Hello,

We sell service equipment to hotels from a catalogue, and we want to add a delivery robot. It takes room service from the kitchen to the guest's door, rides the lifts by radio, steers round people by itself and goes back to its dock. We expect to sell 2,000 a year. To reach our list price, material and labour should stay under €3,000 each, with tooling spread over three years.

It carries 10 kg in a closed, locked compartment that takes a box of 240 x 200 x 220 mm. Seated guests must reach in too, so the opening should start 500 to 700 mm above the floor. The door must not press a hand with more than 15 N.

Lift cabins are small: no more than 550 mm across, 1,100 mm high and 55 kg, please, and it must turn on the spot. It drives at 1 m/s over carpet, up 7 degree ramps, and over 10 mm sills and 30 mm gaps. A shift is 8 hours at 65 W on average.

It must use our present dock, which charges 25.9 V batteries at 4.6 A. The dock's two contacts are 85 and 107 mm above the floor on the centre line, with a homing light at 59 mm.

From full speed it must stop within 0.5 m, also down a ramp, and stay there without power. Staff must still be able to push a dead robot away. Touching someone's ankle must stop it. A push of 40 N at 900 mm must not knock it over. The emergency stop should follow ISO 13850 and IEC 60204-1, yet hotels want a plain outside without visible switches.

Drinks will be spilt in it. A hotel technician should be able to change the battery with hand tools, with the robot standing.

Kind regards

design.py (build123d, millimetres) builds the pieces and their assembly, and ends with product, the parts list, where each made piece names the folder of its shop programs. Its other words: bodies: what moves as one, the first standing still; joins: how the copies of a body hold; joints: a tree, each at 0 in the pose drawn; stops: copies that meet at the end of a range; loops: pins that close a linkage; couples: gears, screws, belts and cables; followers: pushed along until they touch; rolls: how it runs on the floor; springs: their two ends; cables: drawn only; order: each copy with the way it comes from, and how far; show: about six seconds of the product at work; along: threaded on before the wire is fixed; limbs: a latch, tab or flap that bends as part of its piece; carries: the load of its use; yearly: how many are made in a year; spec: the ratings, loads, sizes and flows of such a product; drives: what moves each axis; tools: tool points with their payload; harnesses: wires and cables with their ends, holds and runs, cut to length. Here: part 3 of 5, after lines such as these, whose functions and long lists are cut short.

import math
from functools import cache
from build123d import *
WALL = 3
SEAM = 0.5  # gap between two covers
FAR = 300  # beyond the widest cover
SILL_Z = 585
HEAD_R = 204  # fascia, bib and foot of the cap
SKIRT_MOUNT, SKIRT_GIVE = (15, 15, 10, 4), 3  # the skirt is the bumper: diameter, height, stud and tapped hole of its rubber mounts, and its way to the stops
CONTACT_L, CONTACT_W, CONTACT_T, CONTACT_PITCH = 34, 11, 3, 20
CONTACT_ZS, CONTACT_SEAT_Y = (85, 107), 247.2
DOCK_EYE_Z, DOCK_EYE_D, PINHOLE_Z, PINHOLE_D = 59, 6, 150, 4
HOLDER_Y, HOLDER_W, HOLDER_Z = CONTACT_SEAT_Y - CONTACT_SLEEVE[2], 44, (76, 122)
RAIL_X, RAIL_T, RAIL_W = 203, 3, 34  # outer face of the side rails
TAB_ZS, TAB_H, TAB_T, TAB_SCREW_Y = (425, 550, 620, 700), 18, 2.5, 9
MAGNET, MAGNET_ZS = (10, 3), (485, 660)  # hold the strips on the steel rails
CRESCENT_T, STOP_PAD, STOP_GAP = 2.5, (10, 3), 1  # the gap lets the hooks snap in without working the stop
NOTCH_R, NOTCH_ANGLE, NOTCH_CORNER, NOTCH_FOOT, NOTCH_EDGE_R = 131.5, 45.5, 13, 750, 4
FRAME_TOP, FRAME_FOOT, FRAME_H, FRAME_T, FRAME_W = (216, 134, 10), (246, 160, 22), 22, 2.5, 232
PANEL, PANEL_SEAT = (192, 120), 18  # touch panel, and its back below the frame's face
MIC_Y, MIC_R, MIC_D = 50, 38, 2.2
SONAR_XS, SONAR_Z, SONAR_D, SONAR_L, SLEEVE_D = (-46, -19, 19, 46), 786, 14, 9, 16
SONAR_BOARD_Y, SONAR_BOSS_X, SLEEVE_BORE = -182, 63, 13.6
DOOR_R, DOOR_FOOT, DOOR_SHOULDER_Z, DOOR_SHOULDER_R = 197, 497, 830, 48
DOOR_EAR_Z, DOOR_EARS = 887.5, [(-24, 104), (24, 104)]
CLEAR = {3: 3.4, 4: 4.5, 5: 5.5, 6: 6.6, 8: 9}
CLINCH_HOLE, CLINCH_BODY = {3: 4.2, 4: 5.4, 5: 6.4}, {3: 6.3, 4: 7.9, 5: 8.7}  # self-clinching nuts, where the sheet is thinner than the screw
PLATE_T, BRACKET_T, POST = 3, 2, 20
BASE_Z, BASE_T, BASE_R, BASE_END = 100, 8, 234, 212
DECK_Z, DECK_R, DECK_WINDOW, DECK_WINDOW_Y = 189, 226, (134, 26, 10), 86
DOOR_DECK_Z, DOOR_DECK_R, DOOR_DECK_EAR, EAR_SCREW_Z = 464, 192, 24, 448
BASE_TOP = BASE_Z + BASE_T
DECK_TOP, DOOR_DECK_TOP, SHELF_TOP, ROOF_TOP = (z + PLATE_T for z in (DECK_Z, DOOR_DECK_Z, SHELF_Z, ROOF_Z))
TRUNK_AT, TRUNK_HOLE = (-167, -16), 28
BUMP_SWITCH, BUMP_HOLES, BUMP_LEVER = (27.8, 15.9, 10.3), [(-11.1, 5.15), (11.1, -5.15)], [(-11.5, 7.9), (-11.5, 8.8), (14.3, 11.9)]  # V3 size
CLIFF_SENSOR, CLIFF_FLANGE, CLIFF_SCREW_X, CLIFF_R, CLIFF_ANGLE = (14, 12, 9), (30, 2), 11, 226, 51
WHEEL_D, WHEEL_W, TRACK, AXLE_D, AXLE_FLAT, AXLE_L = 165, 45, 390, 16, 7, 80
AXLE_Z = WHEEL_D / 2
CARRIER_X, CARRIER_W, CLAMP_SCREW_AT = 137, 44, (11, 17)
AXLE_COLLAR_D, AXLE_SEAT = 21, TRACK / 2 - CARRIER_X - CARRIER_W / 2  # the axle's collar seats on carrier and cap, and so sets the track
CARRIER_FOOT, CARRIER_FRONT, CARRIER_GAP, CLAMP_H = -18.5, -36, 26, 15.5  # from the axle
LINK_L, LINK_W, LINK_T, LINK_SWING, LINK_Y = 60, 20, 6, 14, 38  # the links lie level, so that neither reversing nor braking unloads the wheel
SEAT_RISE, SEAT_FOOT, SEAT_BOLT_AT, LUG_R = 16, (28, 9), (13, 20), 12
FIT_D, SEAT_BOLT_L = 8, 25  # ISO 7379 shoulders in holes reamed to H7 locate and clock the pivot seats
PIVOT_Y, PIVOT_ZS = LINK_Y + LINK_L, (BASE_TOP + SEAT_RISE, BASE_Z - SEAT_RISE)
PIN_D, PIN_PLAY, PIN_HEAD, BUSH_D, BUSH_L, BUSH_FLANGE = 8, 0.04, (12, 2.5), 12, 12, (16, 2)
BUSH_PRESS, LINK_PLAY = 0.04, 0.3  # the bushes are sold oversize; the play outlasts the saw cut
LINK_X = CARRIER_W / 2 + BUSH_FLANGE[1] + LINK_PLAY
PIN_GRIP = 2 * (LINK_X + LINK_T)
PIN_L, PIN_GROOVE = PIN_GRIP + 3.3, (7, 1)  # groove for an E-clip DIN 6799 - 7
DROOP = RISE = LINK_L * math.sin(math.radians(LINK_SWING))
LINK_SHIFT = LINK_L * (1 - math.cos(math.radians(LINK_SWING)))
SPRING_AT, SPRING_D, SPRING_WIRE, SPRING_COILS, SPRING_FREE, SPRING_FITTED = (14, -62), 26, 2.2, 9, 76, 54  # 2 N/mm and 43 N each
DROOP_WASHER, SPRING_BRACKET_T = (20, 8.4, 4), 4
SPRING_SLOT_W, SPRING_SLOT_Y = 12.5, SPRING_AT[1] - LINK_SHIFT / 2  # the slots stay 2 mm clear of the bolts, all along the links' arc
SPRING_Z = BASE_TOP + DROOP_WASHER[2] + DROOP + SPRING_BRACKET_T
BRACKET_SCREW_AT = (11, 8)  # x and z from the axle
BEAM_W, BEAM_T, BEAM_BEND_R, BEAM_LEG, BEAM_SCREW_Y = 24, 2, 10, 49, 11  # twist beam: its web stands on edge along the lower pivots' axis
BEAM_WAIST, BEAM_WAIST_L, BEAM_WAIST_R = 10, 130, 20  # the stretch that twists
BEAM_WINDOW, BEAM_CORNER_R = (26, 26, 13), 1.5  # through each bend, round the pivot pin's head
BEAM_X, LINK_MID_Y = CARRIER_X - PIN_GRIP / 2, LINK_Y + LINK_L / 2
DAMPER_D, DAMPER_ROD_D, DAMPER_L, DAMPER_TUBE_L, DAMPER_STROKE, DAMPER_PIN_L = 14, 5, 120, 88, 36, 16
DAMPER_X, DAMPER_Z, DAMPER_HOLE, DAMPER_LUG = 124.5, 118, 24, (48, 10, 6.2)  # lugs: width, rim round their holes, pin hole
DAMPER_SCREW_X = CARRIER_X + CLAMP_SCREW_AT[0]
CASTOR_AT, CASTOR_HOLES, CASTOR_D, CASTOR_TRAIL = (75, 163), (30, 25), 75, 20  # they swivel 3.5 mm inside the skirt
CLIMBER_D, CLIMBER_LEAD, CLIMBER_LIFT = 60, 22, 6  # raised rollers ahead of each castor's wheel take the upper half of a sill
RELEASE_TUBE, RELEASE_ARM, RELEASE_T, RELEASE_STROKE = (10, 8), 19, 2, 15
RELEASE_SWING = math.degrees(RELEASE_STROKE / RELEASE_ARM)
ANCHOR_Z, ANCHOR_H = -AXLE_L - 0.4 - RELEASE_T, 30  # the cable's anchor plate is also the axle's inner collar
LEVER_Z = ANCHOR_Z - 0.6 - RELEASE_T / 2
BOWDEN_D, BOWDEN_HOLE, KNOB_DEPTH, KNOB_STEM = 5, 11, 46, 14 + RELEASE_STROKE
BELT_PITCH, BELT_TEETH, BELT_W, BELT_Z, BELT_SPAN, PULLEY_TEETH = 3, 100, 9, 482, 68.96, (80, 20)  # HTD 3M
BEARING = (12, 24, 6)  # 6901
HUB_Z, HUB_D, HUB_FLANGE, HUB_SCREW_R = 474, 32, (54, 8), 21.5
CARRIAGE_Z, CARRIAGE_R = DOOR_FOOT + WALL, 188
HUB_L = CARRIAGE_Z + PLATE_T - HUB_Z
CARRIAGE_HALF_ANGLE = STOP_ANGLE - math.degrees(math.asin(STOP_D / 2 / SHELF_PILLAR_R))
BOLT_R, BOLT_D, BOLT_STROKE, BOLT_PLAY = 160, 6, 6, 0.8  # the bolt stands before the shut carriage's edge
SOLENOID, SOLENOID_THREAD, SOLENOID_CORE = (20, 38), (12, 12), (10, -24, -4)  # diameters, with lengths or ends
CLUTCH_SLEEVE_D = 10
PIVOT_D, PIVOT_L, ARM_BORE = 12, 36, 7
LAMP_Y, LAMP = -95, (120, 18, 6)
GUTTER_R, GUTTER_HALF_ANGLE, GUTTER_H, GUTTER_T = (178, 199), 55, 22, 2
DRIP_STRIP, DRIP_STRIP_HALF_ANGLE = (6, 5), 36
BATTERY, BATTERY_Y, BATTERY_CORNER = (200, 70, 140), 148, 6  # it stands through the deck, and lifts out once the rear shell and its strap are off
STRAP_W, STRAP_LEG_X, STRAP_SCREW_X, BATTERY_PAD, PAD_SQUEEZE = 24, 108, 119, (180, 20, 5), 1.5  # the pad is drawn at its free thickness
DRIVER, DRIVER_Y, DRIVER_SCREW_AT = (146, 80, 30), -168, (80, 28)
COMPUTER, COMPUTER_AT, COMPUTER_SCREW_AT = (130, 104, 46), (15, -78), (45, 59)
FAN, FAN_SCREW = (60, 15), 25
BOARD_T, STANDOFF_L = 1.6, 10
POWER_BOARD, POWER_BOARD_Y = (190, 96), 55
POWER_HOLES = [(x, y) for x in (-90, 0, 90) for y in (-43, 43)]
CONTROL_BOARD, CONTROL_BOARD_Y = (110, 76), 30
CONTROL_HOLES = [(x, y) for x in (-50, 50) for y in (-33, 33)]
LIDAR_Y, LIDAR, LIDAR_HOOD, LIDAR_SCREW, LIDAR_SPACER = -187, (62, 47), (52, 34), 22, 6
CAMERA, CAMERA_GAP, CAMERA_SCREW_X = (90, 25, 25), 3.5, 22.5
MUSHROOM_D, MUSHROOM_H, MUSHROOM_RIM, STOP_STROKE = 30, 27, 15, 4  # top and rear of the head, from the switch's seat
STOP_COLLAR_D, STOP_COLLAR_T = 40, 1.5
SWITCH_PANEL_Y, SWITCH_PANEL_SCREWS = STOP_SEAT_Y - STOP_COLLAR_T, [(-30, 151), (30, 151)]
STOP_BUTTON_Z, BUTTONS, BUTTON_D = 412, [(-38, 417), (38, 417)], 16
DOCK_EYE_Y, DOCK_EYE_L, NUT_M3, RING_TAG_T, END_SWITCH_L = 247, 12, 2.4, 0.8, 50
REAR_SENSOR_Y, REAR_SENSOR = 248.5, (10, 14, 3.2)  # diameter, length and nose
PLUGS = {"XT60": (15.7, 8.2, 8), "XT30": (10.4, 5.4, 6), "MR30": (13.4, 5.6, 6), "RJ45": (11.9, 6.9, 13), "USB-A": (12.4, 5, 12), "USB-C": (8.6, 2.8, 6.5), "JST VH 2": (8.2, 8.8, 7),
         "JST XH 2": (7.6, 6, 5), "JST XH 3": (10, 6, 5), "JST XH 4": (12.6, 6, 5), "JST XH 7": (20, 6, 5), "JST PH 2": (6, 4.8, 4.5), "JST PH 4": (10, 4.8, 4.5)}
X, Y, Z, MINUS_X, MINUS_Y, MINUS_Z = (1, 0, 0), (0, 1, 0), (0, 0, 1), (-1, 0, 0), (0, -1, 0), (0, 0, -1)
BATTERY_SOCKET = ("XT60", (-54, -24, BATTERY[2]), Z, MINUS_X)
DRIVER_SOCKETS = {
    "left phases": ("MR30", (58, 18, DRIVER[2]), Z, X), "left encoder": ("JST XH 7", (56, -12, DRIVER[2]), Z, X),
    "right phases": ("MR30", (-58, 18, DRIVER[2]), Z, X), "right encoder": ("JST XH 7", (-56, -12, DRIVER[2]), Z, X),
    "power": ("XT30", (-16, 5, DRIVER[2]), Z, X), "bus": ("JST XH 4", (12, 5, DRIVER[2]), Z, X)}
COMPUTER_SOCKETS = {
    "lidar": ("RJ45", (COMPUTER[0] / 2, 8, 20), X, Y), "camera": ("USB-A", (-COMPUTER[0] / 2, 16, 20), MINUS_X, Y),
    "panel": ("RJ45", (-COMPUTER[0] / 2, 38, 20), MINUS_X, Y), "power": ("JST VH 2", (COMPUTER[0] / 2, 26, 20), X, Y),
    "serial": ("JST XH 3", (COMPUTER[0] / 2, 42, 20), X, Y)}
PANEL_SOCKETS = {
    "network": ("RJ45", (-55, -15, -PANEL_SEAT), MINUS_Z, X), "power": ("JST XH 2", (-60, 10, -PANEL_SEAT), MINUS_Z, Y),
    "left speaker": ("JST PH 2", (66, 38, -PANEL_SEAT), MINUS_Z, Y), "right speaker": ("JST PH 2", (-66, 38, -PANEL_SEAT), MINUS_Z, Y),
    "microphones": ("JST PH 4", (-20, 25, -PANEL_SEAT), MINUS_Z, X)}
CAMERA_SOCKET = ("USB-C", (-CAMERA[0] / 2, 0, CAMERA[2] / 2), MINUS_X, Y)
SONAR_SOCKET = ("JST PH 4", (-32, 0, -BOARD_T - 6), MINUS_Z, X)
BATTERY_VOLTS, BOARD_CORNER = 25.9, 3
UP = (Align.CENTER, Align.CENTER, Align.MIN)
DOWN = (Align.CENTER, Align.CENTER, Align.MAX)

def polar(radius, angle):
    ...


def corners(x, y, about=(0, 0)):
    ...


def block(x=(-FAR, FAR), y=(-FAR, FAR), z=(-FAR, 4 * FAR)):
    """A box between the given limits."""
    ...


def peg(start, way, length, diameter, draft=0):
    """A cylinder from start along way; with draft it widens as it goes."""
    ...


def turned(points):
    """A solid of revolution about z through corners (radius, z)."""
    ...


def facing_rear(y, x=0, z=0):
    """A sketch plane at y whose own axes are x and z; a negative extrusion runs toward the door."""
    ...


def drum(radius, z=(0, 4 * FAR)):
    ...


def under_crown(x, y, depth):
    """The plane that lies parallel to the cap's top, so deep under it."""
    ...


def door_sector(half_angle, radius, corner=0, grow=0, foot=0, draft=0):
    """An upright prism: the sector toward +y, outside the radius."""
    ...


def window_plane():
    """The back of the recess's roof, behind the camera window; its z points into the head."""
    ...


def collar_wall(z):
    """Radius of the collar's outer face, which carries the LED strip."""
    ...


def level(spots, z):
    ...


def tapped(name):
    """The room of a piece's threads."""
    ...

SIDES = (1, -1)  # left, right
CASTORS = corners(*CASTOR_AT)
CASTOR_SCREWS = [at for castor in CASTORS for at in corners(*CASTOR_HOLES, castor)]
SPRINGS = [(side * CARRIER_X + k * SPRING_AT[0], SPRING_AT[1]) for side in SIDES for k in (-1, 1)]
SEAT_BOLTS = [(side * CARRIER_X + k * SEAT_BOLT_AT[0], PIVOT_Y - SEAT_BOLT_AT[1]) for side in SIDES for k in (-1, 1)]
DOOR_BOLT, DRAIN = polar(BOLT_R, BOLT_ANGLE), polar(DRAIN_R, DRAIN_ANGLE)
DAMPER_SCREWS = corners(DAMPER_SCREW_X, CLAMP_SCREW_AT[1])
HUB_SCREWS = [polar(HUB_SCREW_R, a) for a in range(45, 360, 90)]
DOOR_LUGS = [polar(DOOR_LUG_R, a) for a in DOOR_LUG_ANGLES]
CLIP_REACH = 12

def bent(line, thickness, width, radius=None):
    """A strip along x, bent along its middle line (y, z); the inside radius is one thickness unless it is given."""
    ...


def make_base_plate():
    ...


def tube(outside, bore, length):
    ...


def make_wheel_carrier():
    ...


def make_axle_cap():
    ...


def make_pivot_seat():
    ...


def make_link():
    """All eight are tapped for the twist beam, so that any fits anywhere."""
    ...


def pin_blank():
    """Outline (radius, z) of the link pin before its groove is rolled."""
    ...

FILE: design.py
@cache
def make_link_pin():
    """A knurl under its head keys it in the inner link, so that it turns in the bushes. The knurl is drawn plain"""
    with BuildPart() as pin:
        add(turned(pin_blank()))
        with Locations((0, 0, PIN_GRIP)):
            add(tube(2 * PIN_D, *PIN_GROOVE), mode=Mode.SUBTRACT)
    return pin.part


@cache
def make_spring_bracket():
    """About the axle."""
    y, z = CARRIER_FRONT - SPRING_BRACKET_T / 2, SPRING_Z - AXLE_Z - SPRING_BRACKET_T / 2
    with BuildPart() as bracket:
        add(bent([(y, -2), (y, z), (SPRING_AT[1] - 18, z)], SPRING_BRACKET_T, 2 * SPRING_AT[0] + SPRING_D + 2))
        with BuildSketch(Plane.XY.offset(z)):
            with Locations(*[(k * SPRING_AT[0], SPRING_SLOT_Y) for k in (-1, 1)]):
                SlotCenterToCenter(LINK_SHIFT, SPRING_SLOT_W, rotation=90)
        extrude(amount=SPRING_BRACKET_T, both=True, mode=Mode.SUBTRACT)
        add([peg((k * BRACKET_SCREW_AT[0], CARRIER_FRONT, BRACKET_SCREW_AT[1]), MINUS_Y, SPRING_BRACKET_T, CLEAR[6]) for k in (-1, 1)], mode=Mode.SUBTRACT)
    return bracket.part


@cache
def make_spring():
    """The room of its coils"""
    return tube(SPRING_D, SPRING_D - 2 * SPRING_WIRE, SPRING_FITTED)


@cache
def make_spring_guide():
    """Seats and centres the spring; its tip ends the wheel's rise."""
    tip, bore, rim = RISE - SPRING_FITTED, SPRING_D / 2 - SPRING_WIRE, SPRING_D / 2 + SEAM
    return turned([(7.3, tip), (9, tip), (9.4, -2.5), (bore - 0.6, -2.5), (bore - 0.3, 0), (rim, 0), (rim, WALL), (4.4, WALL), (4.2, 0), (6.9, 0)])


@cache
def make_twist_beam():
    """Ties the two inner lower links together: the wheels rise and droop freely as a pair, but steady the body against rolling.
    About the links' pivot axis, on which the web lies, so that it only twists."""
    x = BEAM_X - BEAM_T / 2
    with BuildPart() as windows:
        with GridLocations(2 * x, 0, 2, 1):
            Box(*BEAM_WINDOW)
        fillet(windows.edges(), BEAM_CORNER_R)
    with BuildPart() as beam:
        add(Plane((0, 0, 0), x_dir=Z, z_dir=Y) * bent([(-x, -BEAM_LEG), (-x, 0), (x, 0), (x, -BEAM_LEG)], BEAM_T, BEAM_W, BEAM_BEND_R))
        fillet(beam.edges().filter_by(Axis.X).group_by(Axis.Y)[0], BEAM_CORNER_R)
        add(windows.part, mode=Mode.SUBTRACT)
        with BuildSketch(Plane.XZ):
            with GridLocations(0, BEAM_WAIST + 2 * BEAM_WAIST_R, 1, 2):
                SlotCenterToCenter(BEAM_WAIST_L, 2 * BEAM_WAIST_R)
        extrude(amount=BEAM_T, both=True, mode=Mode.SUBTRACT)
        add([peg((-FAR, LINK_MID_Y - PIVOT_Y + k * BEAM_SCREW_Y, 0), X, 2 * FAR, CLEAR[6]) for k in (-1, 1)], mode=Mode.SUBTRACT)
    return beam.part


def damper_lug(height, screw_hole):
    """An angle whose foot has its two screws on the x axis; the damper's eye lies toward -y."""
    y, (width, rim, pin) = DAMPER_X + DAMPER_PIN_L / 2 + PLATE_T / 2 - DAMPER_SCREW_X, DAMPER_LUG
    with BuildPart() as lug:
        add(bent([(rim, PLATE_T / 2), (y, PLATE_T / 2), (y, height + rim)], PLATE_T, width))
        fillet(lug.edges().filter_by(Axis.Y).group_by(Axis.Z)[-1], rim)
        with GridLocations(2 * CLAMP_SCREW_AT[1], 0, 2, 1):
            Hole(screw_hole / 2)
        add(peg((0, 0, height), MINUS_Y, FAR, pin), mode=Mode.SUBTRACT)
    return lug.part


@cache
def make_damper_foot():
    return damper_lug(DAMPER_Z - AXLE_Z - CLAMP_H, CLEAR[6])


@cache
def make_damper_bracket():
    return damper_lug(DAMPER_Z + DAMPER_L - DECK_TOP, CLEAR[5])


# Door drive


HUB_BORE, HUB_SEAT_D = 21, BEARING[1] - 0.01  # the turning outer rings are pressed in against shoulders, M7
HUB_SPIGOT_D = HUB_D - 0.04  # slides into the pulley
HUB_FLANGE_Z = CARRIAGE_Z - HUB_FLANGE[1] - HUB_Z


@cache
def make_door_hub():
    with BuildPart() as hub:
        Cylinder(HUB_SPIGOT_D / 2, HUB_L, align=UP)
        with Locations((0, 0, HUB_FLANGE_Z)):
            Cylinder(HUB_FLANGE[0] / 2, HUB_FLANGE[1], align=UP)
        Cylinder(HUB_BORE / 2, HUB_L, align=UP, mode=Mode.SUBTRACT)
        with Locations((0, 0, 0), (0, 0, HUB_L)):
            Cylinder(HUB_SEAT_D / 2, 2 * BEARING[2], mode=Mode.SUBTRACT)
        ends = hub.edges().filter_by(GeomType.CIRCLE).group_by(Axis.Z)
        chamfer(ends[0] + ends[-1], 0.5)
        with Locations(*level(HUB_SCREWS, HUB_L)):
            Hole(CLEAR[4] / 2)
    return hub.part


@cache
def make_door_carriage():
    with BuildSketch() as window:
        Polygon((0, 30), polar(FAR, 65), polar(FAR, 115), align=None)
        Circle(BOLT_R - 10, mode=Mode.INTERSECT)
        fillet(window.vertices(), 10)
    with BuildPart() as carriage:
        with BuildSketch() as plan:
            Polygon((0, 0), polar(FAR, 90 - CARRIAGE_HALF_ANGLE), polar(FAR, 90 + CARRIAGE_HALF_ANGLE), align=None)
            Circle(CARRIAGE_R, mode=Mode.INTERSECT)
            fillet(plan.vertices().sort_by(Axis.Y)[-2:], 5)
            Circle(HUB_FLANGE[0] / 2 + 3)
            Circle(HUB_D / 2 + 0.1, mode=Mode.SUBTRACT)
            add(window.sketch, mode=Mode.SUBTRACT)
            with Locations(*HUB_SCREWS):
                Circle(CLEAR[4] / 2, mode=Mode.SUBTRACT)
            with Locations(*DOOR_LUGS):
                Circle(CLINCH_HOLE[4] / 2, mode=Mode.SUBTRACT)
        extrude(amount=PLATE_T)
    return carriage.part


@cache
def make_upper_door_arm():
    x, y = DOOR_EARS[1]
    with BuildPart() as arm:
        with BuildSketch() as plan:
            Polygon((-10, -11), (10, -11), (x + 10, y + 7), (-x - 10, y + 7), align=None)
            fillet(plan.vertices(), 6)
            Circle(ARM_BORE / 2, mode=Mode.SUBTRACT)  # reamed to H7
            with Locations(*DOOR_EARS):
                Circle(CLINCH_HOLE[4] / 2, mode=Mode.SUBTRACT)
        extrude(amount=BRACKET_T)
    return arm.part


# Circuit boards, bare


def board(size, holes):
    with BuildPart() as laminate:
        with BuildSketch():
            RectangleRounded(*size, BOARD_CORNER)
            with Locations(*holes):
                Circle(1.6, mode=Mode.SUBTRACT)
        extrude(amount=BOARD_T)
    return laminate.part


@cache
def make_power_board():
    return board(POWER_BOARD, POWER_HOLES)


@cache
def make_control_board():
    return board(CONTROL_BOARD, CONTROL_HOLES)


# Standard parts

BUTTON_HEAD = {3: (5.7, 1.65, 2), 4: (7.6, 2.2, 2.5), 5: (9.5, 2.75, 3), 6: (10.5, 3.3, 4)}  # ISO 7380: diameter, height, key
CAP_HEAD = {6: (10, 5)}  # ISO 4762: diameter, key
WASHER_M3, WASHER_M6 = (7, 3.2, 0.5), (12, 6.4, 1.6)  # ISO 7089
NUT_FLATS = {3: 5.5, 4: 7, 5: 8, 6: 10, 8: 13, 12: 18}


def screw(head, d, length, key):
    """A screw with the head outline (radius, z) and a hexagon socket."""
    top = head[-1][1]
    with BuildPart() as part:
        add(turned([(0, -length), (0.4 * d, -length), (d / 2, 0.1 * d - length), *head, (0, top)]))
        with BuildSketch(Plane.XY.offset(top)):
            RegularPolygon(key / 2, 6, major_radius=False)
        extrude(amount=-0.55 * key, mode=Mode.SUBTRACT)
    return part.part


@cache
def make_button_screw(d, length):
    head, height, key = BUTTON_HEAD[d]
    return screw([(d / 2, 0), (head / 2, 0), (head / 2, 0.15 * height), (0.41 * head, 0.6 * height), (0.62 * key, height)], d, length, key)


@cache
def make_cap_screw(d, length):
    head, key = CAP_HEAD[d]
    return screw([(d / 2, 0), (head / 2, 0), (head / 2, d - 0.5), (head / 2 - 0.5, d)], d, length, key)


@cache
def make_shell_screw():
    """ISO 7380-2 M3 x 6. Its flange covers the wide holes that take up the shells' tolerance."""
    return screw([(1.5, 0), (3.45, 0), (3.45, 0.7), (2.6, 0.7), (1.25, 1.65)], 3, 6, 2)


@cache
def make_countersunk_screw(length):
    """ISO 10642 M3"""
    return screw([(1.5, -1.86), (3.36, 0)], 3, length, 2)


@cache
def make_tapping_screw():
    return screw([(1.45, 0), (2.75, 0), (2.75, 1.4), (1.8, 2.4)], 2.9, 9.5, 2)


@cache
def make_shoulder_screw():
    return screw([(2, 0), (2.48, 0), (2.48, 10), (4.5, 10), (4.5, 14)], 4, 8, 2.5)


@cache
def make_fitted_screw(length):
    """ISO 7379, 8 mm shoulder, M6. The shoulder's end is z = 0."""
    r = FIT_D / 2 - 0.015
    return screw([(3, 0), (r - 0.3, 0), (r, 0.3), (r, length), (6.5, length), (6.5, length + 5), (6, length + 5.5)], 6, 11, 4)


def hexagon(flats, height):
    with BuildPart() as prism:
        with BuildSketch():
            RegularPolygon(flats / 2, 6, major_radius=False)
        extrude(amount=height)
    return prism.part


@cache
def make_spring_bolt():
    with BuildPart() as bolt:
        add(hexagon(NUT_FLATS[8], 5.3))
        Cylinder(4, 100, align=DOWN)
    return bolt.part


@cache
def make_nut(d, height, collar=0):
    with BuildPart() as nut:
        add(hexagon(NUT_FLATS[d], height))
        Cylinder(0.45 * NUT_FLATS[d], height + collar, align=UP)
        Hole(d / 2)
    return nut.part


@cache
def make_clinch_nut(d):
    shank, body, height = CLINCH_HOLE[d] / 2, CLINCH_BODY[d] / 2, min(d / 2, 2)
    return turned([(d / 2, -0.9), (shank, -0.9), (shank, 0), (body, 0), (body, height), (d / 2, height)])


@cache
def make_magnet():
    with BuildPart() as magnet:
        Cylinder(MAGNET[0] / 2, MAGNET[1], align=UP)
        chamfer(magnet.edges().filter_by(GeomType.CIRCLE), 0.2)
    return magnet.part


@cache
def make_stop_pad():
    diameter, height = STOP_PAD
    return turned([(0, -height), (diameter / 2 - 0.8, -height), (diameter / 2, 0), (0, 0)])


@cache
def make_standoff(d, length):
    """Male end down."""
    with BuildPart() as standoff:
        add(hexagon(NUT_FLATS[d], length))
        Cylinder(d / 2, 6, align=DOWN)
        with Locations((0, 0, length)):
            Hole(d / 2, 2 * d + 1)
    return standoff.part


@cache
def make_tube(outside, bore, length):
    return tube(outside, bore, length)


@cache
def make_rod(diameter, length):
    with BuildPart() as rod:
        Cylinder(diameter / 2, length, align=DOWN)
        chamfer(rod.edges().filter_by(GeomType.CIRCLE), 0.4)
    return rod.part


@cache
def make_flanged_bush(bore, outside, length, flange, thickness):
    """The flange's seat is z = 0; the sleeve points down."""
    end = thickness - length
    return turned([(bore / 2, end), (outside / 2 - 0.3, end), (outside / 2, end + 0.5), (outside / 2, 0), (flange / 2, 0), (flange / 2, thickness), (bore / 2, thickness)])


@cache
def make_insert():
    return turned([(2, 0), (2, -8), (2.5, -8), (2.5, 0)])


@cache
def make_e_clip():
    with BuildPart() as clip:
        add(tube(14, PIN_GROOVE[0], 0.9))
        add(block((0, 12), (-2.9, 2.9)), mode=Mode.SUBTRACT)
    return clip.part


@cache
def make_grommet():
    r = TRUNK_HOLE / 2
    return turned([(r - 2, -1.5), (r + 3, -1.5), (r + 3, 0), (r, 0), (r, PLATE_T), (r + 3, PLATE_T), (r + 3, PLATE_T + 1.5), (r - 2, PLATE_T + 1.5)])


@cache
def make_cable_bush():
    """Snaps into the deck; a release cable slides in it as the wheel rises."""
    r, bore = BOWDEN_HOLE / 2 - 0.05, BOWDEN_HOLE / 2 - 1
    with BuildPart() as bush:
        add(turned([(bore, -4), (r - 0.3, -4), (r + 0.45, 0), (r, 0), (r, PLATE_T), (r + 2, PLATE_T), (r + 2, PLATE_T + 1.5), (bore, PLATE_T + 1.5)]))
        with Locations((0, 0, PLATE_T)):
            with PolarLocations(r, 4):
                Box(4, 3, 8, align=DOWN, mode=Mode.SUBTRACT)
    return bush.part


@cache
def make_skirt_mount():
    """Rubber and bonded plates drawn as one, its stud up"""
    diameter, height, stud, tap = SKIRT_MOUNT
    return turned([(0, tap), (2, tap), (2, 0), (diameter / 2, 0), (diameter / 2, height), (2, height), (2, height + stud), (0, height + stud)])


DAMPER_PISTON = (DAMPER_D - 2.1, 4)  # diameter and height
PISTON_Z = DAMPER_L - DAMPER_TUBE_L + 6 + DAMPER_STROKE / 2  # from the rod's eye, in the middle of the stroke


def damper_half(outline, eye_z):
    width = DAMPER_PIN_L - 0.2
    with BuildPart() as half:
        add([turned(outline), peg((-width / 2, 0, eye_z), X, width, DAMPER_D)])
        add(peg((-width / 2, 0, eye_z), X, width, FIT_D + 0.05), mode=Mode.SUBTRACT)
    return half.part


@cache
def make_damper_tube():
    r, gland, bore, mouth = DAMPER_D / 2, DAMPER_ROD_D / 2 + 0.05, DAMPER_PISTON[0] / 2 + 0.05, DAMPER_L - DAMPER_TUBE_L
    low, high = PISTON_Z - DAMPER_STROKE / 2, PISTON_Z + DAMPER_PISTON[1] + DAMPER_STROKE / 2
    return damper_half([(0, high), (bore, high), (bore, low), (gland, low), (gland, mouth), (r, mouth), (r, DAMPER_L - 11), (4, DAMPER_L - 9), (4, DAMPER_L - 5), (0, DAMPER_L - 5)], DAMPER_L)


@cache
def make_damper_rod():
    r, (piston, height) = DAMPER_ROD_D / 2, DAMPER_PISTON
    return damper_half([(0, 5), (r, 5), (r, PISTON_Z), (piston / 2, PISTON_Z), (piston / 2, PISTON_Z + height), (0, PISTON_Z + height)], 0)


TRIM = (1.5, 3)  # wall and lip of the rubber channels


@cache
def make_edge_trim(opening, thickness):
    """Rubber channel round an opening (width, depth, corner) in a plate that stands on z = 0."""
    wall, lip = TRIM
    with BuildPart() as trim:
        with BuildSketch(Plane.XY.offset(-wall)):
            for grow, mode in ((lip, Mode.ADD), (-wall, Mode.SUBTRACT)):
                RectangleRounded(opening[0] + 2 * grow, opening[1] + 2 * grow, opening[2] + grow, mode=mode)
        extrude(amount=thickness + 2 * wall)
        with BuildSketch():
            Rectangle(FAR, FAR)
            RectangleRounded(*opening, mode=Mode.SUBTRACT)
        extrude(amount=thickness, mode=Mode.SUBTRACT)
    return trim.part


CLIP_BORE, CLIP_T = 6.4, 1.2


@cache
def make_lead_clip():
    """P-clip hanging under z = 0, its screw at +x."""
    with BuildPart() as clip:
        with BuildSketch(Plane.XZ):
            with Locations((0, -CLIP_BORE / 2 - CLIP_T)):
                Circle(CLIP_BORE / 2 + CLIP_T)
            Rectangle(CLIP_REACH + 5, 2 * CLIP_T, align=(Align.MIN, Align.MAX))
            with Locations((0, -CLIP_BORE / 2 - CLIP_T)):
                Circle(CLIP_BORE / 2, mode=Mode.SUBTRACT)
        extrude(amount=5, both=True)
        with Locations((CLIP_REACH, 0)):
            Hole(CLEAR[4] / 2)
    return clip.part


# Hub motor, about its axle; +z points away from the robot, +x is the axle's flat

BRAKE_D, BRAKE_Z, BRAKE_DISC_Z = 70, (-8, 11), (5, 8)


def release_window():
    """Through axle and stator, into the brake: the release finger swings here, and the lead comes out beside it."""
    with BuildPart() as window:
        with BuildSketch():
            Polygon((0, 0), polar(FAR, 130), polar(FAR, 230), align=None)
            Circle(15, mode=Mode.INTERSECT)
        extrude(amount=3, both=True)
    return window.part


@cache
def make_hub_axle():
    r, bore, collar = AXLE_D / 2, RELEASE_TUBE[0] / 2 + 0.05, AXLE_COLLAR_D / 2
    with BuildPart() as axle:
        add(turned([(bore, ANCHOR_Z), (r, ANCHOR_Z), (r, -AXLE_SEAT), (collar, -AXLE_SEAT), (collar, -23), (7.5, -23), (7.5, 19), (0, 19), (0, 4), (bore, 4)]))
        add([block(x=(AXLE_FLAT, FAR), z=(ANCHOR_Z, -AXLE_SEAT)), release_window()], mode=Mode.SUBTRACT)
    return axle.part


@cache
def make_hub_anchor():
    """Fast on the axle's end; the release cable's sheath stands on its lug."""
    with BuildPart() as anchor:
        with BuildSketch(Plane.XY.offset(ANCHOR_Z)):
            Circle(AXLE_D / 2 + 4)
            Polygon((6, -8), (ANCHOR_H, RELEASE_ARM - 5), (ANCHOR_H, RELEASE_ARM + 5), (ANCHOR_H - 6, RELEASE_ARM + 5), (-4, 10), align=None)
        extrude(amount=RELEASE_T)
        add(block((ANCHOR_H - 3, ANCHOR_H), (RELEASE_ARM - 5, RELEASE_ARM + 5), (LEVER_Z - 3.5, ANCHOR_Z)))
        add([make_hub_axle(), peg((0, RELEASE_ARM, LEVER_Z), X, ANCHOR_H, 2)], mode=Mode.SUBTRACT)
    return anchor.part


@cache
def make_hub_release_lever():
    """Its tube runs through the axle, round the motor lead; the finger turns the brake's ball ramp, which lifts the armature."""
    with BuildPart() as lever:
        with BuildSketch(Plane.XY.offset(LEVER_Z)):
            Circle(8)
            with Locations(polar(RELEASE_ARM / 2, 90 + RELEASE_SWING / 2)):
                SlotCenterToCenter(RELEASE_ARM, 8, rotation=90 + RELEASE_SWING / 2)
        extrude(amount=RELEASE_T / 2, both=True)
        add([peg((0, 0, LEVER_Z), Z, 3.9 - LEVER_Z, RELEASE_TUBE[0]), peg((0, 0, 0), (*polar(1, 180 + RELEASE_SWING / 2), 0), 14, 3)])
        Hole(RELEASE_TUBE[1] / 2)
    return lever.part


@cache
def make_hub_stator():
    with BuildPart() as stator:
        with BuildSketch():
            Circle(40)
            with PolarLocations(47, 27):
                Rectangle(18, 5)
            with PolarLocations(56, 27):
                Rectangle(2.4, 10.5)
            Circle(BRAKE_D / 2, mode=Mode.SUBTRACT)
        extrude(amount=9, both=True)
        with Locations((0, 0, BRAKE_Z[0])):
            Cylinder(40, 3, align=DOWN)
        Cylinder(11, 26)
        Hole(7.5)
        add(release_window(), mode=Mode.SUBTRACT)
    return stator.part


@cache
def make_hub_brake():
    """Coil, springs, armature, ball ramp and end plate, drawn as one and released"""
    r, (back, front), (low, high) = BRAKE_D / 2, BRAKE_Z, BRAKE_DISC_Z
    with BuildPart() as brake:
        add(turned([(11, back), (r, back), (r, front), (22, front), (22, high + 0.1), (r - 2, high + 0.1), (r - 2, low - 0.1), (11, low - 0.1)]))
        add(release_window(), mode=Mode.SUBTRACT)
    return brake.part


@cache
def make_hub_brake_disc():
    """Splined to the rotor's boss; the splines are drawn plain"""
    r, (low, high) = BRAKE_D / 2 - 2.5, BRAKE_DISC_Z
    return turned([(16.5, low), (r, low), (r, high), (20, high), (20, 13), (16.5, 13)])


@cache
def make_hub_winding():
    with BuildPart() as winding:
        Cylinder(54, 25)
        Cylinder(41, 25, mode=Mode.SUBTRACT)
        with PolarLocations(47, 27):
            Box(18, 5, 18, mode=Mode.SUBTRACT)
    return winding.part


@cache
def make_hub_magnets():
    with BuildPart() as ring:
        with BuildSketch():
            Circle(64)
            Circle(58.2, mode=Mode.SUBTRACT)
            with PolarLocations(59, 30):
                Rectangle(4, 1.2, mode=Mode.SUBTRACT)
        extrude(amount=10, both=True)
    return ring.part


@cache
def make_hub_rotor():
    side = WHEEL_W / 2
    return turned([(0, 20), (16, 20), (16, 13), (20, 13), (24, 18), (64, 16), (64, -18), (69, -18), (69, 19), (26, side), (0, side)])


@cache
def make_hub_cover():
    with BuildPart() as cover:
        add(turned([(8.5, -21), (69, -21), (69, -18), (24, -18), (20, -13), (16, -13), (16, -20), (8.5, -20)]))
        with Locations((0, 0, -21)):
            with PolarLocations(65.5, 6):  # screw heads
                Cylinder(2.8, 1.4, align=DOWN)
    return cover.part


@cache
def make_tyre():
    with BuildPart() as tyre:
        Cylinder(WHEEL_D / 2, WHEEL_W)
        fillet(tyre.edges().filter_by(GeomType.CIRCLE), 9)
        Hole(69)
    return tyre.part


# Castor; the top of its plate is z = 0, and the wheel trails at +y

CASTOR_AXLE = Location((0, CASTOR_TRAIL, CASTOR_D / 2 - BASE_Z), (0, 90, 0))
CLIMBER_AXLE = Location((0, -CLIMBER_LEAD, CLIMBER_LIFT + CLIMBER_D / 2 - BASE_Z), (0, 90, 0))
CASTOR_T = 2.5


@cache
def make_castor_plate():
    with BuildPart() as plate:
        with BuildSketch():
            RectangleRounded(77, 67, 6)
            with Locations(*corners(*CASTOR_HOLES)):
                Circle(CLEAR[6] / 2, mode=Mode.SUBTRACT)
        extrude(amount=-CASTOR_T)
        add(turned([(0, -CASTOR_T), (18, -CASTOR_T), (23, -6.8), (5, -6.8), (5, -14.2), (7.5, -14.2), (5, -16.5), (0, -16.5)]))  # upper race and king pin
    return plate.part


@cache
def make_castor_fork():
    axle, nose = CASTOR_AXLE.position, CLIMBER_AXLE.position
    with BuildPart() as fork:
        with BuildSketch(Plane.YZ):
            Polygon((-25, -11.5), (nose.Y - 6, nose.Z), (nose.Y + 6, nose.Z), (0, -36), (axle.Y - 10, axle.Z), (axle.Y + 10, axle.Z), (25, -11.5), align=None)
            with Locations((axle.Y, axle.Z)):
                Circle(10.5)
            with Locations((nose.Y, nose.Z)):
                Circle(7)
        extrude(amount=18.5, both=True)
        add(block(x=(-16, 16), z=(-FAR, -14)), mode=Mode.SUBTRACT)
        with Locations((0, 0, -11.5)):
            Cone(25, 23, 4.5, align=UP)
            Cylinder(5.1, 20, mode=Mode.SUBTRACT)
        with Locations(CASTOR_AXLE):
            Cylinder(4, 39)
        with Locations(CLIMBER_AXLE):
            Cylinder(3.1, 39, mode=Mode.SUBTRACT)
    return fork.part


@cache
def make_castor_climber():
    """Two rollers on one axle, outside the fork."""
    r = CLIMBER_D / 2
    half = [(0, 24.4), (r - 1, 24.4), (r, 23.4), (r, 19.8), (r - 1, 18.8), (3, 18.8)]
    return turned([*half, *[(x, -z) for x, z in half[::-1]]])


@cache
def make_castor_wheel():
    half = [(4.1, 15.8), (9, 15.8), (9, 5), (25, 5), (25, 12.5), (CASTOR_D / 2, 12.5)]
    with BuildPart() as wheel:
        add(turned([*half, *[(r, -z) for r, z in half[::-1]]]))
        fillet(wheel.edges().filter_by(GeomType.CIRCLE).group_by(SortBy.RADIUS)[-1], 4)
    return wheel.part


# Door gearmotor, pulleys and belt


@cache
def make_door_gearbox():
    with BuildPart() as gearbox:
        with BuildSketch():
            with Locations((-8.5, 0)):
                RectangleRounded(46, 32, 3)
        extrude(amount=-25)
        Cylinder(5, 0.8, align=UP)
        Hole(3.05)
        add(tapped("Door gearbox"), mode=Mode.SUBTRACT)
    return gearbox.part


@cache
def make_door_motor():
    with BuildPart() as motor:
        add([peg((-31.5, 0, -12.5), MINUS_X, 31, 24.4), peg((-62.5, 0, -12.5), MINUS_X, 2.4, 10)])
        with Locations((-66.5, 8, -12.5), (-66.5, -8, -12.5)):  # solder tags
            Box(8, 0.5, 2.8)
    return motor.part


@cache
def make_door_motor_shaft():
    with BuildPart() as shaft:
        add(peg((0, 0, -25), Z, 43.5, 6))
        chamfer(shaft.edges().filter_by(GeomType.CIRCLE), 0.4)
        add(block(x=(2.5, 6), z=(2, 18.5)), mode=Mode.SUBTRACT)
    return shaft.part


PITCH_RADII = [n * BELT_PITCH / (2 * math.pi) for n in PULLEY_TEETH]
BELT_LEAN = math.asin((PITCH_RADII[0] - PITCH_RADII[1]) / BELT_SPAN)
BELT_RUN = BELT_SPAN * math.cos(BELT_LEAN)
BELT_LAND, BELT_BACK, BELT_TOOTH = 0.38, 0.8, [(-0.9, 0), (-0.5, 1.1), (0.5, 1.1), (0.9, 0)]  # HTD 3M

def belt_point(s, h):
    """The point s along the belt from where it leaves the door pulley, h outside the pitch line."""
    (large, small), start = PITCH_RADII, math.pi / 2 + BELT_LEAN
    wrap = small * (math.pi - 2 * BELT_LEAN)
    if s < BELT_RUN:
        x, r, angle, run = 0, large, start, s
    elif s < 2 * BELT_RUN + wrap:
        x, r, angle, run = -BELT_SPAN, small, start + min(s - BELT_RUN, wrap) / small, max(s - BELT_RUN - wrap, 0)
    else:
        x, r, angle, run = 0, large, (s - 2 * BELT_RUN - wrap) / large - start, 0
    return x + (r + h) * math.cos(angle) - run * math.sin(angle), (r + h) * math.sin(angle) + run * math.cos(angle)


def toothed(k, first):
    """Section of pulley k; first: how far its first groove lies past the point where the belt's first run touches it."""
    r = PITCH_RADII[k]
    with BuildSketch() as section:
        Circle(r - BELT_LAND)
        with PolarLocations(r - BELT_LAND - 0.25, PULLEY_TEETH[k], 90 + math.degrees(BELT_LEAN + first / r)):
            Circle(1.03, mode=Mode.SUBTRACT)
    return section.sketch


@cache
def make_belt():
    wrap = PITCH_RADII[1] * (math.pi - 2 * BELT_LEAN)
    a, b, c, d = (belt_point(s, BELT_BACK) for s in (0, BELT_RUN, BELT_RUN + wrap, 2 * BELT_RUN + wrap))
    with BuildPart() as belt:
        with BuildSketch():
            with BuildLine():
                Line(a, b)
                ThreePointArc(b, (-BELT_SPAN - PITCH_RADII[1] - BELT_BACK, 0), c)
                Line(c, d)
                ThreePointArc(d, (PITCH_RADII[0] + BELT_BACK, 0), a)
            make_face()
            Polygon(*[belt_point((k + 0.5) * BELT_PITCH + u, -BELT_LAND - h) for k in range(BELT_TEETH) for u, h in BELT_TOOTH], align=None, mode=Mode.SUBTRACT)
        extrude(amount=BELT_W / 2, both=True)
    return belt.part


@cache
def make_door_pulley():
    with BuildPart() as pulley:
        extrude(toothed(0, BELT_PITCH / 2), amount=6, both=True)
        Cylinder(HUB_FLANGE[0] / 2, 10, align=UP)
        Hole(HUB_D / 2)
        add(tapped("Door pulley"), mode=Mode.SUBTRACT)
    return pulley.part


@cache
def make_motor_pulley():
    with BuildPart() as pulley:
        extrude(toothed(1, BELT_PITCH / 2 - BELT_RUN), amount=5.2, both=True)
        with Locations((0, 0, -5.8), (0, 0, 5.8)):
            Cylinder(11.5, 1.2)
        Hole(CLUTCH_SLEEVE_D / 2)
    return pulley.part


@cache
def make_slip_clutch():
    """Hub, linings, disc springs and adjusting nut, which grip the motor pulley between them. They are drawn as one"""
    r = CLUTCH_SLEEVE_D / 2
    with BuildPart() as clutch:
        add(turned([(3, -13.8), (7, -13.8), (7, -8), (10, -8), (10, -6.4), (r, -6.4), (r, 6.4), (10, 6.4), (10, 8.4), (6, 9.2), (10, 10), (10, 11), (r, 11), (r, 17), (3, 17)]))
        with Locations((0, 0, 11)):
            add(hexagon(14, 4))
        Hole(3)
        add(tapped("Slip clutch"), mode=Mode.SUBTRACT)
    return clutch.part


@cache
def make_bolt_solenoid():
    """Its shoulder is z = 0."""
    (can, length), (thread_d, thread_l), (core, low, high) = SOLENOID, SOLENOID_THREAD, SOLENOID_CORE
    bore, room, top = BOLT_D / 2 + 0.05, core / 2 + 0.1, DOOR_FOOT - 1 - DOOR_DECK_Z
    outside = [(can / 2, -length), (can / 2, 0), (thread_d / 2, 0), (thread_d / 2, thread_l), (room, thread_l + 1), (room, top)]
    return turned([(bore, -length), *outside, (bore, top), (bore, high), (room, high), (room, low - BOLT_STROKE), (bore, low - BOLT_STROKE)])


@cache
def make_door_bolt():
    """The solenoid's spring holds it up. Without power it is drawn by the knob at its foot."""
    (core, low, high), r, top, knob = SOLENOID_CORE, BOLT_D / 2, CARRIAGE_Z + PLATE_T + 1 - DOOR_DECK_Z, -SOLENOID[1] - 6
    return turned([(0, knob - 4), (2 * r, knob - 4), (2 * r, knob), (r, knob), (r, low), (core / 2, low), (core / 2, high), (r, high), (r, top - 0.8), (r - 0.8, top), (0, top)])


@cache
def make_end_switch():
    """Its sensing face is z = 0."""
    return turned([(0, 0), (4, 0), (4, -44), (3, -44), (2.5, -END_SWITCH_L), (0, -END_SWITCH_L)])


@cache
def make_brush_strip():
    with BuildPart() as brush:
        add(drum(HEAD_R - WALL, (SILL_Z - 9, SILL_Z - 1)))
        add(drum(DOOR_R + SEAM), mode=Mode.SUBTRACT)
        add(door_sector(38, NOTCH_R), mode=Mode.INTERSECT)
    return brush.part


@cache
def make_drip_strip():
    """Sheds what runs down inside the rear shell into the gutter."""
    (width, height), r, z = DRIP_STRIP, HEAD_R - WALL, DOOR_DECK_TOP + GUTTER_H + 1.5
    with BuildPart() as strip:
        add(turned([(r - width, z), (r, z + 1), (r, z + height), (r - width, z + 1)]))
        add(door_sector(DRIP_STRIP_HALF_ANGLE, NOTCH_R), mode=Mode.INTERSECT)
    return strip.part


# Electric units


def socket(plug, at, out, row):
    width, height, depth = PLUGS[plug]
    return Plane(at, x_dir=row, z_dir=out) * block((-width / 2, width / 2), (-height / 2, height / 2), (-depth, 0))


@cache
def make_battery():
    x, y, z = BATTERY_SOCKET[1]
    with BuildPart() as battery:
        Box(*BATTERY, align=UP)
        fillet(battery.edges().filter_by(Axis.Z), BATTERY_CORNER)
        chamfer(battery.edges().group_by(Axis.Z)[0], 1)
        with Locations((x, -y, z)):  # cap of the main fuse
            Box(24, 12, 8, align=UP)
        add(socket(*BATTERY_SOCKET), mode=Mode.SUBTRACT)
        with Locations((x, y, z - PLUGS["XT60"][2])):
            with GridLocations(7.2, 0, 2, 1):  # sleeved contacts
                add(tube(6, 3.5, 7))
    return battery.part


@cache
def make_battery_pad():
    with BuildPart() as pad:
        Box(*BATTERY_PAD, align=DOWN)
    return pad.part


@cache
def make_rear_sensor():
    """Its face is z = 0."""
    (diameter, length, nose), r = REAR_SENSOR, PINHOLE_D / 2 - 0.1
    return turned([(0, -length), (diameter / 2, -length), (diameter / 2, -nose), (r, -nose), (r, 0), (0, 0)])


@cache
def make_bump_switch():
    """Its lever looks along +y. Case and lever are drawn as one"""
    with BuildPart() as switch:
        Box(*BUMP_SWITCH)
        fillet(switch.edges().filter_by(Axis.Z), 1)
        with BuildSketch():
            Polygon(*BUMP_LEVER, *[(x - 0.4, y + 0.4 * (k > 0)) for k, (x, y) in enumerate(BUMP_LEVER)][::-1], align=None)
        extrude(amount=2.2, both=True)
        with Locations(*BUMP_HOLES):
            Hole(1.55)
    return switch.part


@cache
def make_cliff_sensor():
    """It looks along +z."""
    with BuildPart() as sensor:
        with BuildSketch():
            RectangleRounded(CLIFF_FLANGE[0], CLIFF_SENSOR[1], 3)
            with GridLocations(2 * CLIFF_SCREW_X, 0, 2, 1):
                Circle(CLEAR[3] / 2, mode=Mode.SUBTRACT)
        extrude(amount=CLIFF_FLANGE[1])
        Box(*CLIFF_SENSOR, align=UP)
        with Locations((-3, 0, CLIFF_SENSOR[2]), (3, 0, CLIFF_SENSOR[2])):
            Cylinder(2, 1, mode=Mode.SUBTRACT)
    return sensor.part


@cache
def make_wheel_driver():
    with BuildPart() as driver:
        with BuildSketch():
            RectangleRounded(2 * DRIVER_SCREW_AT[0] + 12, DRIVER[1], 4)
            with Locations(*corners(*DRIVER_SCREW_AT)):
                Circle(CLEAR[4] / 2, mode=Mode.SUBTRACT)
        extrude(amount=PLATE_T)
        Box(*DRIVER, align=UP)
        with Locations((0, -26, DRIVER[2])):
            with GridLocations(7, 0, 11, 1):  # cooling fins
                Box(4, 28, 12, mode=Mode.SUBTRACT)
        add([socket(*s) for s in DRIVER_SOCKETS.values()], mode=Mode.SUBTRACT)
    return driver.part


@cache
def make_computer():
    with BuildPart() as computer:
        with BuildSketch():
            RectangleRounded(COMPUTER[0] - 20, 2 * COMPUTER_SCREW_AT[1] + 12, 4)
            with Locations(*corners(*COMPUTER_SCREW_AT)):
                Circle(CLEAR[3] / 2, mode=Mode.SUBTRACT)
        extrude(amount=PLATE_T)
        Box(*COMPUTER, align=UP)
        with Locations(*[(x, 0, COMPUTER[2]) for x in (-56, -48, -40, -32, -16, -8, 0, 8, 16, 32, 40)]):  # cooling fins
            Box(5, COMPUTER[1], 20, mode=Mode.SUBTRACT)
        add([socket(*s) for s in COMPUTER_SOCKETS.values()] + tapped("Computer"), mode=Mode.SUBTRACT)
    return computer.part


@cache
def make_aerial():
    return turned([(0, 0), (4.5, 0), (4.5, 10), (5, 12), (5, 30), (3.5, 106), (2, 108), (0, 108)])


@cache
def make_fan():
    with BuildPart() as fan:
        with BuildSketch():
            RectangleRounded(FAN[0], FAN[0], 4)
            Circle(FAN[0] / 2 - 1.5, mode=Mode.SUBTRACT)
            with Locations(*corners(FAN_SCREW, FAN_SCREW)):
                Circle(CLEAR[4] / 2, mode=Mode.SUBTRACT)
            Circle(12)
        extrude(amount=FAN[1])
        with PolarLocations(20, 4):  # struts
            Box(19, 2.5, 2, align=UP)
        with Locations((0, 0, FAN[1] / 2 + 1)):
            with PolarLocations(19, 7):
                Box(16, 13, 1, rotation=(40, 0, 0))
    return fan.part


@cache
def make_lidar():
    with BuildPart() as lidar:
        with BuildSketch():
            RectangleRounded(LIDAR[0], LIDAR[0], 4)
        extrude(amount=LIDAR[1])
        with Locations((0, 0, LIDAR[1])):
            Cone(LIDAR_HOOD[0] / 2, LIDAR_HOOD[0] / 2 - 4, LIDAR_HOOD[1], align=UP)
        fillet(lidar.edges().sort_by(Axis.Z)[-1], 3)
        add(tapped("Lidar"), mode=Mode.SUBTRACT)
    return lidar.part


@cache
def make_depth_camera():
    """It looks along -z."""
    with BuildPart() as camera:
        with BuildSketch():
            RectangleRounded(*CAMERA[:2], 6)
        extrude(amount=CAMERA[2])
        with Locations((-32, 0), (-15, 0), (18, 0), (32, 0)):
            Cylinder(5, 2, mode=Mode.SUBTRACT)
        add([socket(*CAMERA_SOCKET), *tapped("Depth camera")], mode=Mode.SUBTRACT)
    return camera.part


GLASS_T = 1.5


@cache
def make_touch_panel():
    with BuildPart() as panel:
        with BuildSketch(Plane.XY.offset(-PANEL_SEAT)):
            RectangleRounded(*PANEL, 3)
        extrude(amount=PANEL_SEAT - FRAME_T - GLASS_T)
        add([socket(*s) for s in PANEL_SOCKETS.values()], mode=Mode.SUBTRACT)
    return panel.part


@cache
def make_display():
    with BuildPart() as display:
        with BuildSketch(Plane.XY.offset(-FRAME_T)):
            RectangleRounded(*PANEL, 3)
        extrude(amount=-GLASS_T)
    return display.part


@cache
def make_speaker():
    """The front of its frame is z = 0."""
    with BuildPart() as speaker:
        with BuildSketch():
            RectangleRounded(40, 40, 3)
        extrude(amount=-1.5)
        add(turned([(0, -1.5), (18.5, -1.5), (13, -8), (15, -8), (15, -18), (0, -18)]))
        add(turned([(0, 0), (17, 0), (6, -4.5), (0, -3)]), mode=Mode.SUBTRACT)
    return speaker.part


@cache
def make_microphone_array():
    with BuildPart() as array:
        Cylinder(MIC_R + 7, BOARD_T, align=DOWN)
        with Locations((-20, -28, -BOARD_T)):
            Box(12, 10, 5, align=DOWN)
    return array.part


@cache
def make_sonar():
    """Its face is z = 0."""
    with BuildPart() as sonar:
        add(turned([(0, -1), (SONAR_D / 2 - 1, -1), (SONAR_D / 2 - 1, 0), (SONAR_D / 2, 0), (SONAR_D / 2, -SONAR_L), (0, -SONAR_L)]))
        with Locations((-3, 0, -SONAR_L), (3, 0, -SONAR_L)):
            Cylinder(0.45, 15, align=DOWN)
    return sonar.part


@cache
def make_sonar_board():
    with BuildPart() as module:
        with BuildSketch():
            RectangleRounded(2 * SONAR_BOSS_X + 10, 22, 2)
            with GridLocations(2 * SONAR_BOSS_X, 0, 2, 1):
                Circle(1.6, mode=Mode.SUBTRACT)
            with Locations(*[(x + k, 0) for x in SONAR_XS for k in (-3, 3)]):
                Circle(0.5, mode=Mode.SUBTRACT)
        extrude(amount=-BOARD_T)
        with Locations(SONAR_SOCKET[1]):
            Box(12, 6.5, 6, align=UP)
        with Locations((0, 0, -BOARD_T), (32, 0, -BOARD_T)):
            Box(10, 6, 1.6, align=DOWN)
        add(socket(*SONAR_SOCKET), mode=Mode.SUBTRACT)
    return module.part


LED_Z = (201, 211)


@cache
def make_led_strip():
    low, high = LED_Z
    return turned([(collar_wall(low), low), (collar_wall(low) + 1.5, low), (collar_wall(high) + 1.5, high), (collar_wall(high), high)])


@cache
def make_bin_lamp():
    with BuildPart() as lamp:
        with BuildSketch():
            RectangleRounded(*LAMP[:2], 3)
        extrude(amount=LAMP[2])
    return lamp.part


BUTTON_DEPTH = 30


@cache
def make_stop_button():
    r, bore = BUTTON_D / 2, [(5.6, 5), (5.6, -4), (6.6, -4), (6.6, -5 - STOP_STROKE), (0, -5 - STOP_STROKE)]
    return turned([(0, -BUTTON_DEPTH), (r - 0.5, -BUTTON_DEPTH), (r - 0.5, -10), (r, -10), (r, 0), (10, 0), (10, 5), *bore])


@cache
def make_stop_mushroom():
    r = MUSHROOM_D / 2
    return turned([(0, -5), (6.5, -5), (6.5, -4), (5.5, -4), (5.5, MUSHROOM_RIM - 2), (r, MUSHROOM_RIM), (r, MUSHROOM_H - 4), (10, MUSHROOM_H), (0, MUSHROOM_H)])


@cache
def make_push_button():
    r = BUTTON_D / 2
    return turned([(0, -BUTTON_DEPTH), (r - 0.5, -BUTTON_DEPTH), (r - 0.5, -10), (r, -10), (r, 0), (9.5, 0), (8.5, 2), (6, 2), (6, 3.5), (0, 3.5)])


@cache
def make_release_control():
    r, bore = BUTTON_D / 2, [(3.1, 2), (3.1, -12), (5.1, -12), (5.1, -KNOB_STEM), (0, -KNOB_STEM)]
    return turned([(0, -KNOB_DEPTH), (r - 0.5, -KNOB_DEPTH), (r - 0.5, -10), (r, -10), (r, 0), (10, 0), (10, 2), *bore])


@cache
def make_release_knob():
    return turned([(0, -KNOB_STEM), (5, -KNOB_STEM), (5, 2 - KNOB_STEM), (3, 2 - KNOB_STEM), (3, 13), (10, 14), (10, 17), (9, 18), (0, 18)])


# Places


def seat(at, way=Z, row=None):
    """The place at a point, with z along way."""
    return Plane(at, x_dir=row, z_dir=way).location


def on_top(spots, z):
    return [seat(at) for at in level(spots, z)]


def beneath(spots, z):
    return [seat(at, MINUS_Z) for at in level(spots, z)]


HERE = Location()
WHEELS = [seat((side * TRACK / 2, 0, AXLE_Z), (side, 0, 0), Z) for side in SIDES]
CARRIERS = [Pos(side * CARRIER_X, 0, AXLE_Z) for side in SIDES]
LINK_EYES = [((LINK_Y, z), (PIVOT_Y, z)) for z in PIVOT_ZS]
PINS = [seat((side * (CARRIER_X - PIN_GRIP / 2), y, z), (side, 0, 0), Z if z < BASE_Z else MINUS_Z) for side in SIDES for eyes in LINK_EYES for y, z in eyes]
BUSHES = [seat((side * CARRIER_X + k * CARRIER_W / 2, *eyes[end]), (k, 0, 0)) for end in (0, 1) for side in SIDES for eyes in LINK_EYES for k in (1, -1)]
LINKS = [seat((side * CARRIER_X + k * LINK_X, LINK_MID_Y, z), (k, 0, 0), Z) for side in SIDES for z in PIVOT_ZS for k in (1, -1)]
AXLE_SCREWS = [Pos(side * (CARRIER_X + x), y, AXLE_Z + CLAMP_H + PLATE_T * (x > 0)) for side in SIDES for x, y in corners(*CLAMP_SCREW_AT)]
DAMPERS = [Pos(side * DAMPER_X, 0, DAMPER_Z) for side in SIDES]
DAMPER_PINS = [seat((side * (DAMPER_X + DAMPER_PIN_L / 2), 0, z), (-side, 0, 0)) for z in (DAMPER_Z, DAMPER_Z + DAMPER_L) for side in SIDES]
BAR_TURNS = [Rot(0, 0, a) for a in (0, 180)]  # rear, front
STRIPS = [seat((0, way * CONTACT_SEAT_Y, z), (0, way, 0), X) for way in (1, -1) for z in CONTACT_ZS]
STUDS = [(k * CONTACT_PITCH / 2, way, z) for way in (1, -1) for z in CONTACT_ZS for k in (-1, 1)]
TERMINALS = [(k * CONTACT_PITCH / 2, way, z) for way in (1, -1) for k, z in zip((-1, 1), CONTACT_ZS)]
TAG_Y = HOLDER_Y - WASHER_M3[2] - NUT_M3
BATTERY_PLACE = Pos(0, BATTERY_Y, BASE_TOP)
DRIVER_PLACE = Pos(0, DRIVER_Y, BASE_TOP)
COMPUTER_PLACE = Pos(*COMPUTER_AT, DECK_TOP)
CAMERA_PLACE = window_plane().offset(CAMERA_GAP).location
SONAR_PLACE = facing_rear(SONAR_BOARD_Y, z=SONAR_Z).location
MIC_PLACE = under_crown(0, MIC_Y, WALL).offset(-WALL).location
GEARBOX_PLACE = Location((-BELT_SPAN, 0, DOOR_DECK_Z), (0, 0, -90))
BOLT_PLACE = Pos(*DOOR_BOLT, DOOR_DECK_Z)
REAR_SENSOR_PLACE = seat((0, REAR_SENSOR_Y, PINHOLE_Z), Y, X)
LIDAR_Z = DECK_TOP + LIDAR_SPACER + BRACKET_T
SWITCH_Z = CARRIAGE_Z - 1.2
PANEL_HOLES = [seat((x, SWITCH_PANEL_Y, z), Y, X) for x, z in [(0, STOP_BUTTON_Z), *BUTTONS]]
STOP_PLACE = PANEL_HOLES[0] * Pos(0, 0, STOP_COLLAR_T)
SHELL_SCREWS = [seat((side * (RAIL_X + TAB_T), way * TAB_SCREW_Y, z), (side, 0, 0)) for side in SIDES for way in (-1, 1) for z in TAB_ZS]

if __name__ == "__main__":
    assembly = Compound(children=[
        Pos(0, 0, BASE_Z) * make_base_plate(),  # Base plate-1
        *[place * make_castor_plate() for place in on_top(CASTORS, BASE_Z)],  # Castor plate
        *[place * make_castor_fork() for place in on_top(CASTORS, BASE_Z)],  # Castor fork
        *[place * CASTOR_AXLE * make_castor_wheel() for place in on_top(CASTORS, BASE_Z)],  # Castor wheel
        *[place * CLIMBER_AXLE * make_castor_climber() for place in on_top(CASTORS, BASE_Z)],  # Castor climber
        *[place * make_button_screw(6, 8) for place in beneath(CASTOR_SCREWS, BASE_Z - CASTOR_T)],  # Castor screw
        *[seat((side * CARRIER_X, PIVOT_Y, z), way, row) * make_pivot_seat() for side in SIDES for z, way, row in ((BASE_TOP, Z, MINUS_X), (BASE_Z, MINUS_Z, X))],  # Pivot seat
        *[place * make_fitted_screw(SEAT_BOLT_L) for place in beneath(SEAT_BOLTS, BASE_Z - SEAT_FOOT[1] + SEAT_BOLT_L)],  # Seat bolt
        *[place * make_tube(*WASHER_M6) for place in on_top(SEAT_BOLTS, BASE_TOP + SEAT_FOOT[1])],  # Seat washer
        *[place * make_nut(6, 5.2, 1.8) for place in on_top(SEAT_BOLTS, BASE_TOP + SEAT_FOOT[1] + WASHER_M6[2])],  # Seat nut
        *[place * make_flanged_bush(PIN_D, BUSH_D + BUSH_PRESS, BUSH_L, *BUSH_FLANGE) for place in BUSHES],  # Link bush
        *[place * make_link() for place in LINKS],  # Link
        *[place * make_link_pin() for place in PINS],  # Link pin
        *[place * Pos(0, 0, PIN_GRIP + 0.05) * make_e_clip() for place in PINS],  # E-clip
        *[place * make_wheel_carrier() for place in CARRIERS],  # Wheel carrier
        *[place * make_axle_cap() for place in CARRIERS],  # Axle cap
        *[place * make_cap_screw(6, 30) for place in AXLE_SCREWS],  # Axle screw
        Pos(0, PIVOT_Y, PIVOT_ZS[1]) * make_twist_beam(),  # Twist beam-1
        *[seat((side * (BEAM_X - BEAM_T), LINK_MID_Y + k * BEAM_SCREW_Y, PIVOT_ZS[1]), (-side, 0, 0)) * make_button_screw(6, 8) for side in SIDES for k in (-1, 1)],  # Beam screw
        *[Location((side * DAMPER_SCREW_X, 0, AXLE_Z + CLAMP_H), (0, 0, -90 * side)) * make_damper_foot() for side in SIDES],  # Damper foot
        *[Location((side * DAMPER_SCREW_X, 0, DECK_TOP), (0, 0, -90 * side)) * make_damper_bracket() for side in SIDES],  # Damper bracket
        *[place * make_clinch_nut(5) for place in beneath(DAMPER_SCREWS, DECK_Z)],  # Damper bracket nut
        *[place * make_button_screw(5, 10) for place in on_top(DAMPER_SCREWS, DECK_TOP + PLATE_T)],  # Damper bracket screw
        *[place * make_damper_tube() for place in DAMPERS],  # Damper tube
        *[place * make_damper_rod() for place in DAMPERS],  # Damper rod
        *[place * make_fitted_screw(DAMPER_PIN_L) for place in DAMPER_PINS],  # Damper pin
        *[place * seat((0, 0, -PLATE_T), MINUS_Z) * make_nut(6, 5.2, 1.8) for place in DAMPER_PINS],  # Damper nut
        *[place * make_spring_bracket() for place in CARRIERS],  # Spring bracket
        *[place * seat((k * BRACKET_SCREW_AT[0], CARRIER_FRONT - SPRING_BRACKET_T, BRACKET_SCREW_AT[1]), MINUS_Y) * make_button_screw(6, 14) for place in CARRIERS for k in (-1, 1)],  # Spring bracket screw
        *[place * make_spring_bolt() for place in beneath(SPRINGS, BASE_Z)],  # Spring bolt
        *[place * make_tube(*DROOP_WASHER) for place in on_top(SPRINGS, BASE_TOP)],  # Droop washer
        *[place * make_spring() for place in on_top(SPRINGS, SPRING_Z)],  # Spring
        *[place * make_spring_guide() for place in on_top(SPRINGS, SPRING_Z + SPRING_FITTED)],  # Spring guide
        *[place * make_nut(8, 6.8, 2.4) for place in on_top(SPRINGS, SPRING_Z + SPRING_FITTED + WALL)],  # Preload nut
        *[place * make_hub_axle() for place in WHEELS],  # Hub axle
        *[place * make_hub_anchor() for place in WHEELS],  # Hub anchor
        *[place * make_hub_release_lever() for place in WHEELS],  # Hub release lever
        *[place * make_hub_stator() for place in WHEELS],  # Hub stator
        *[place * make_hub_winding() for place in WHEELS],  # Hub winding
        *[place * Pos(0, 0, BRAKE_Z[0] - 3 - BOARD_T) * make_tube(62, 22, BOARD_T) for place in WHEELS],  # Hub encoder
        *[place * make_hub_brake() for place in WHEELS],  # Hub brake
        *[place * make_hub_brake_disc() for place in WHEELS],  # Hub brake disc
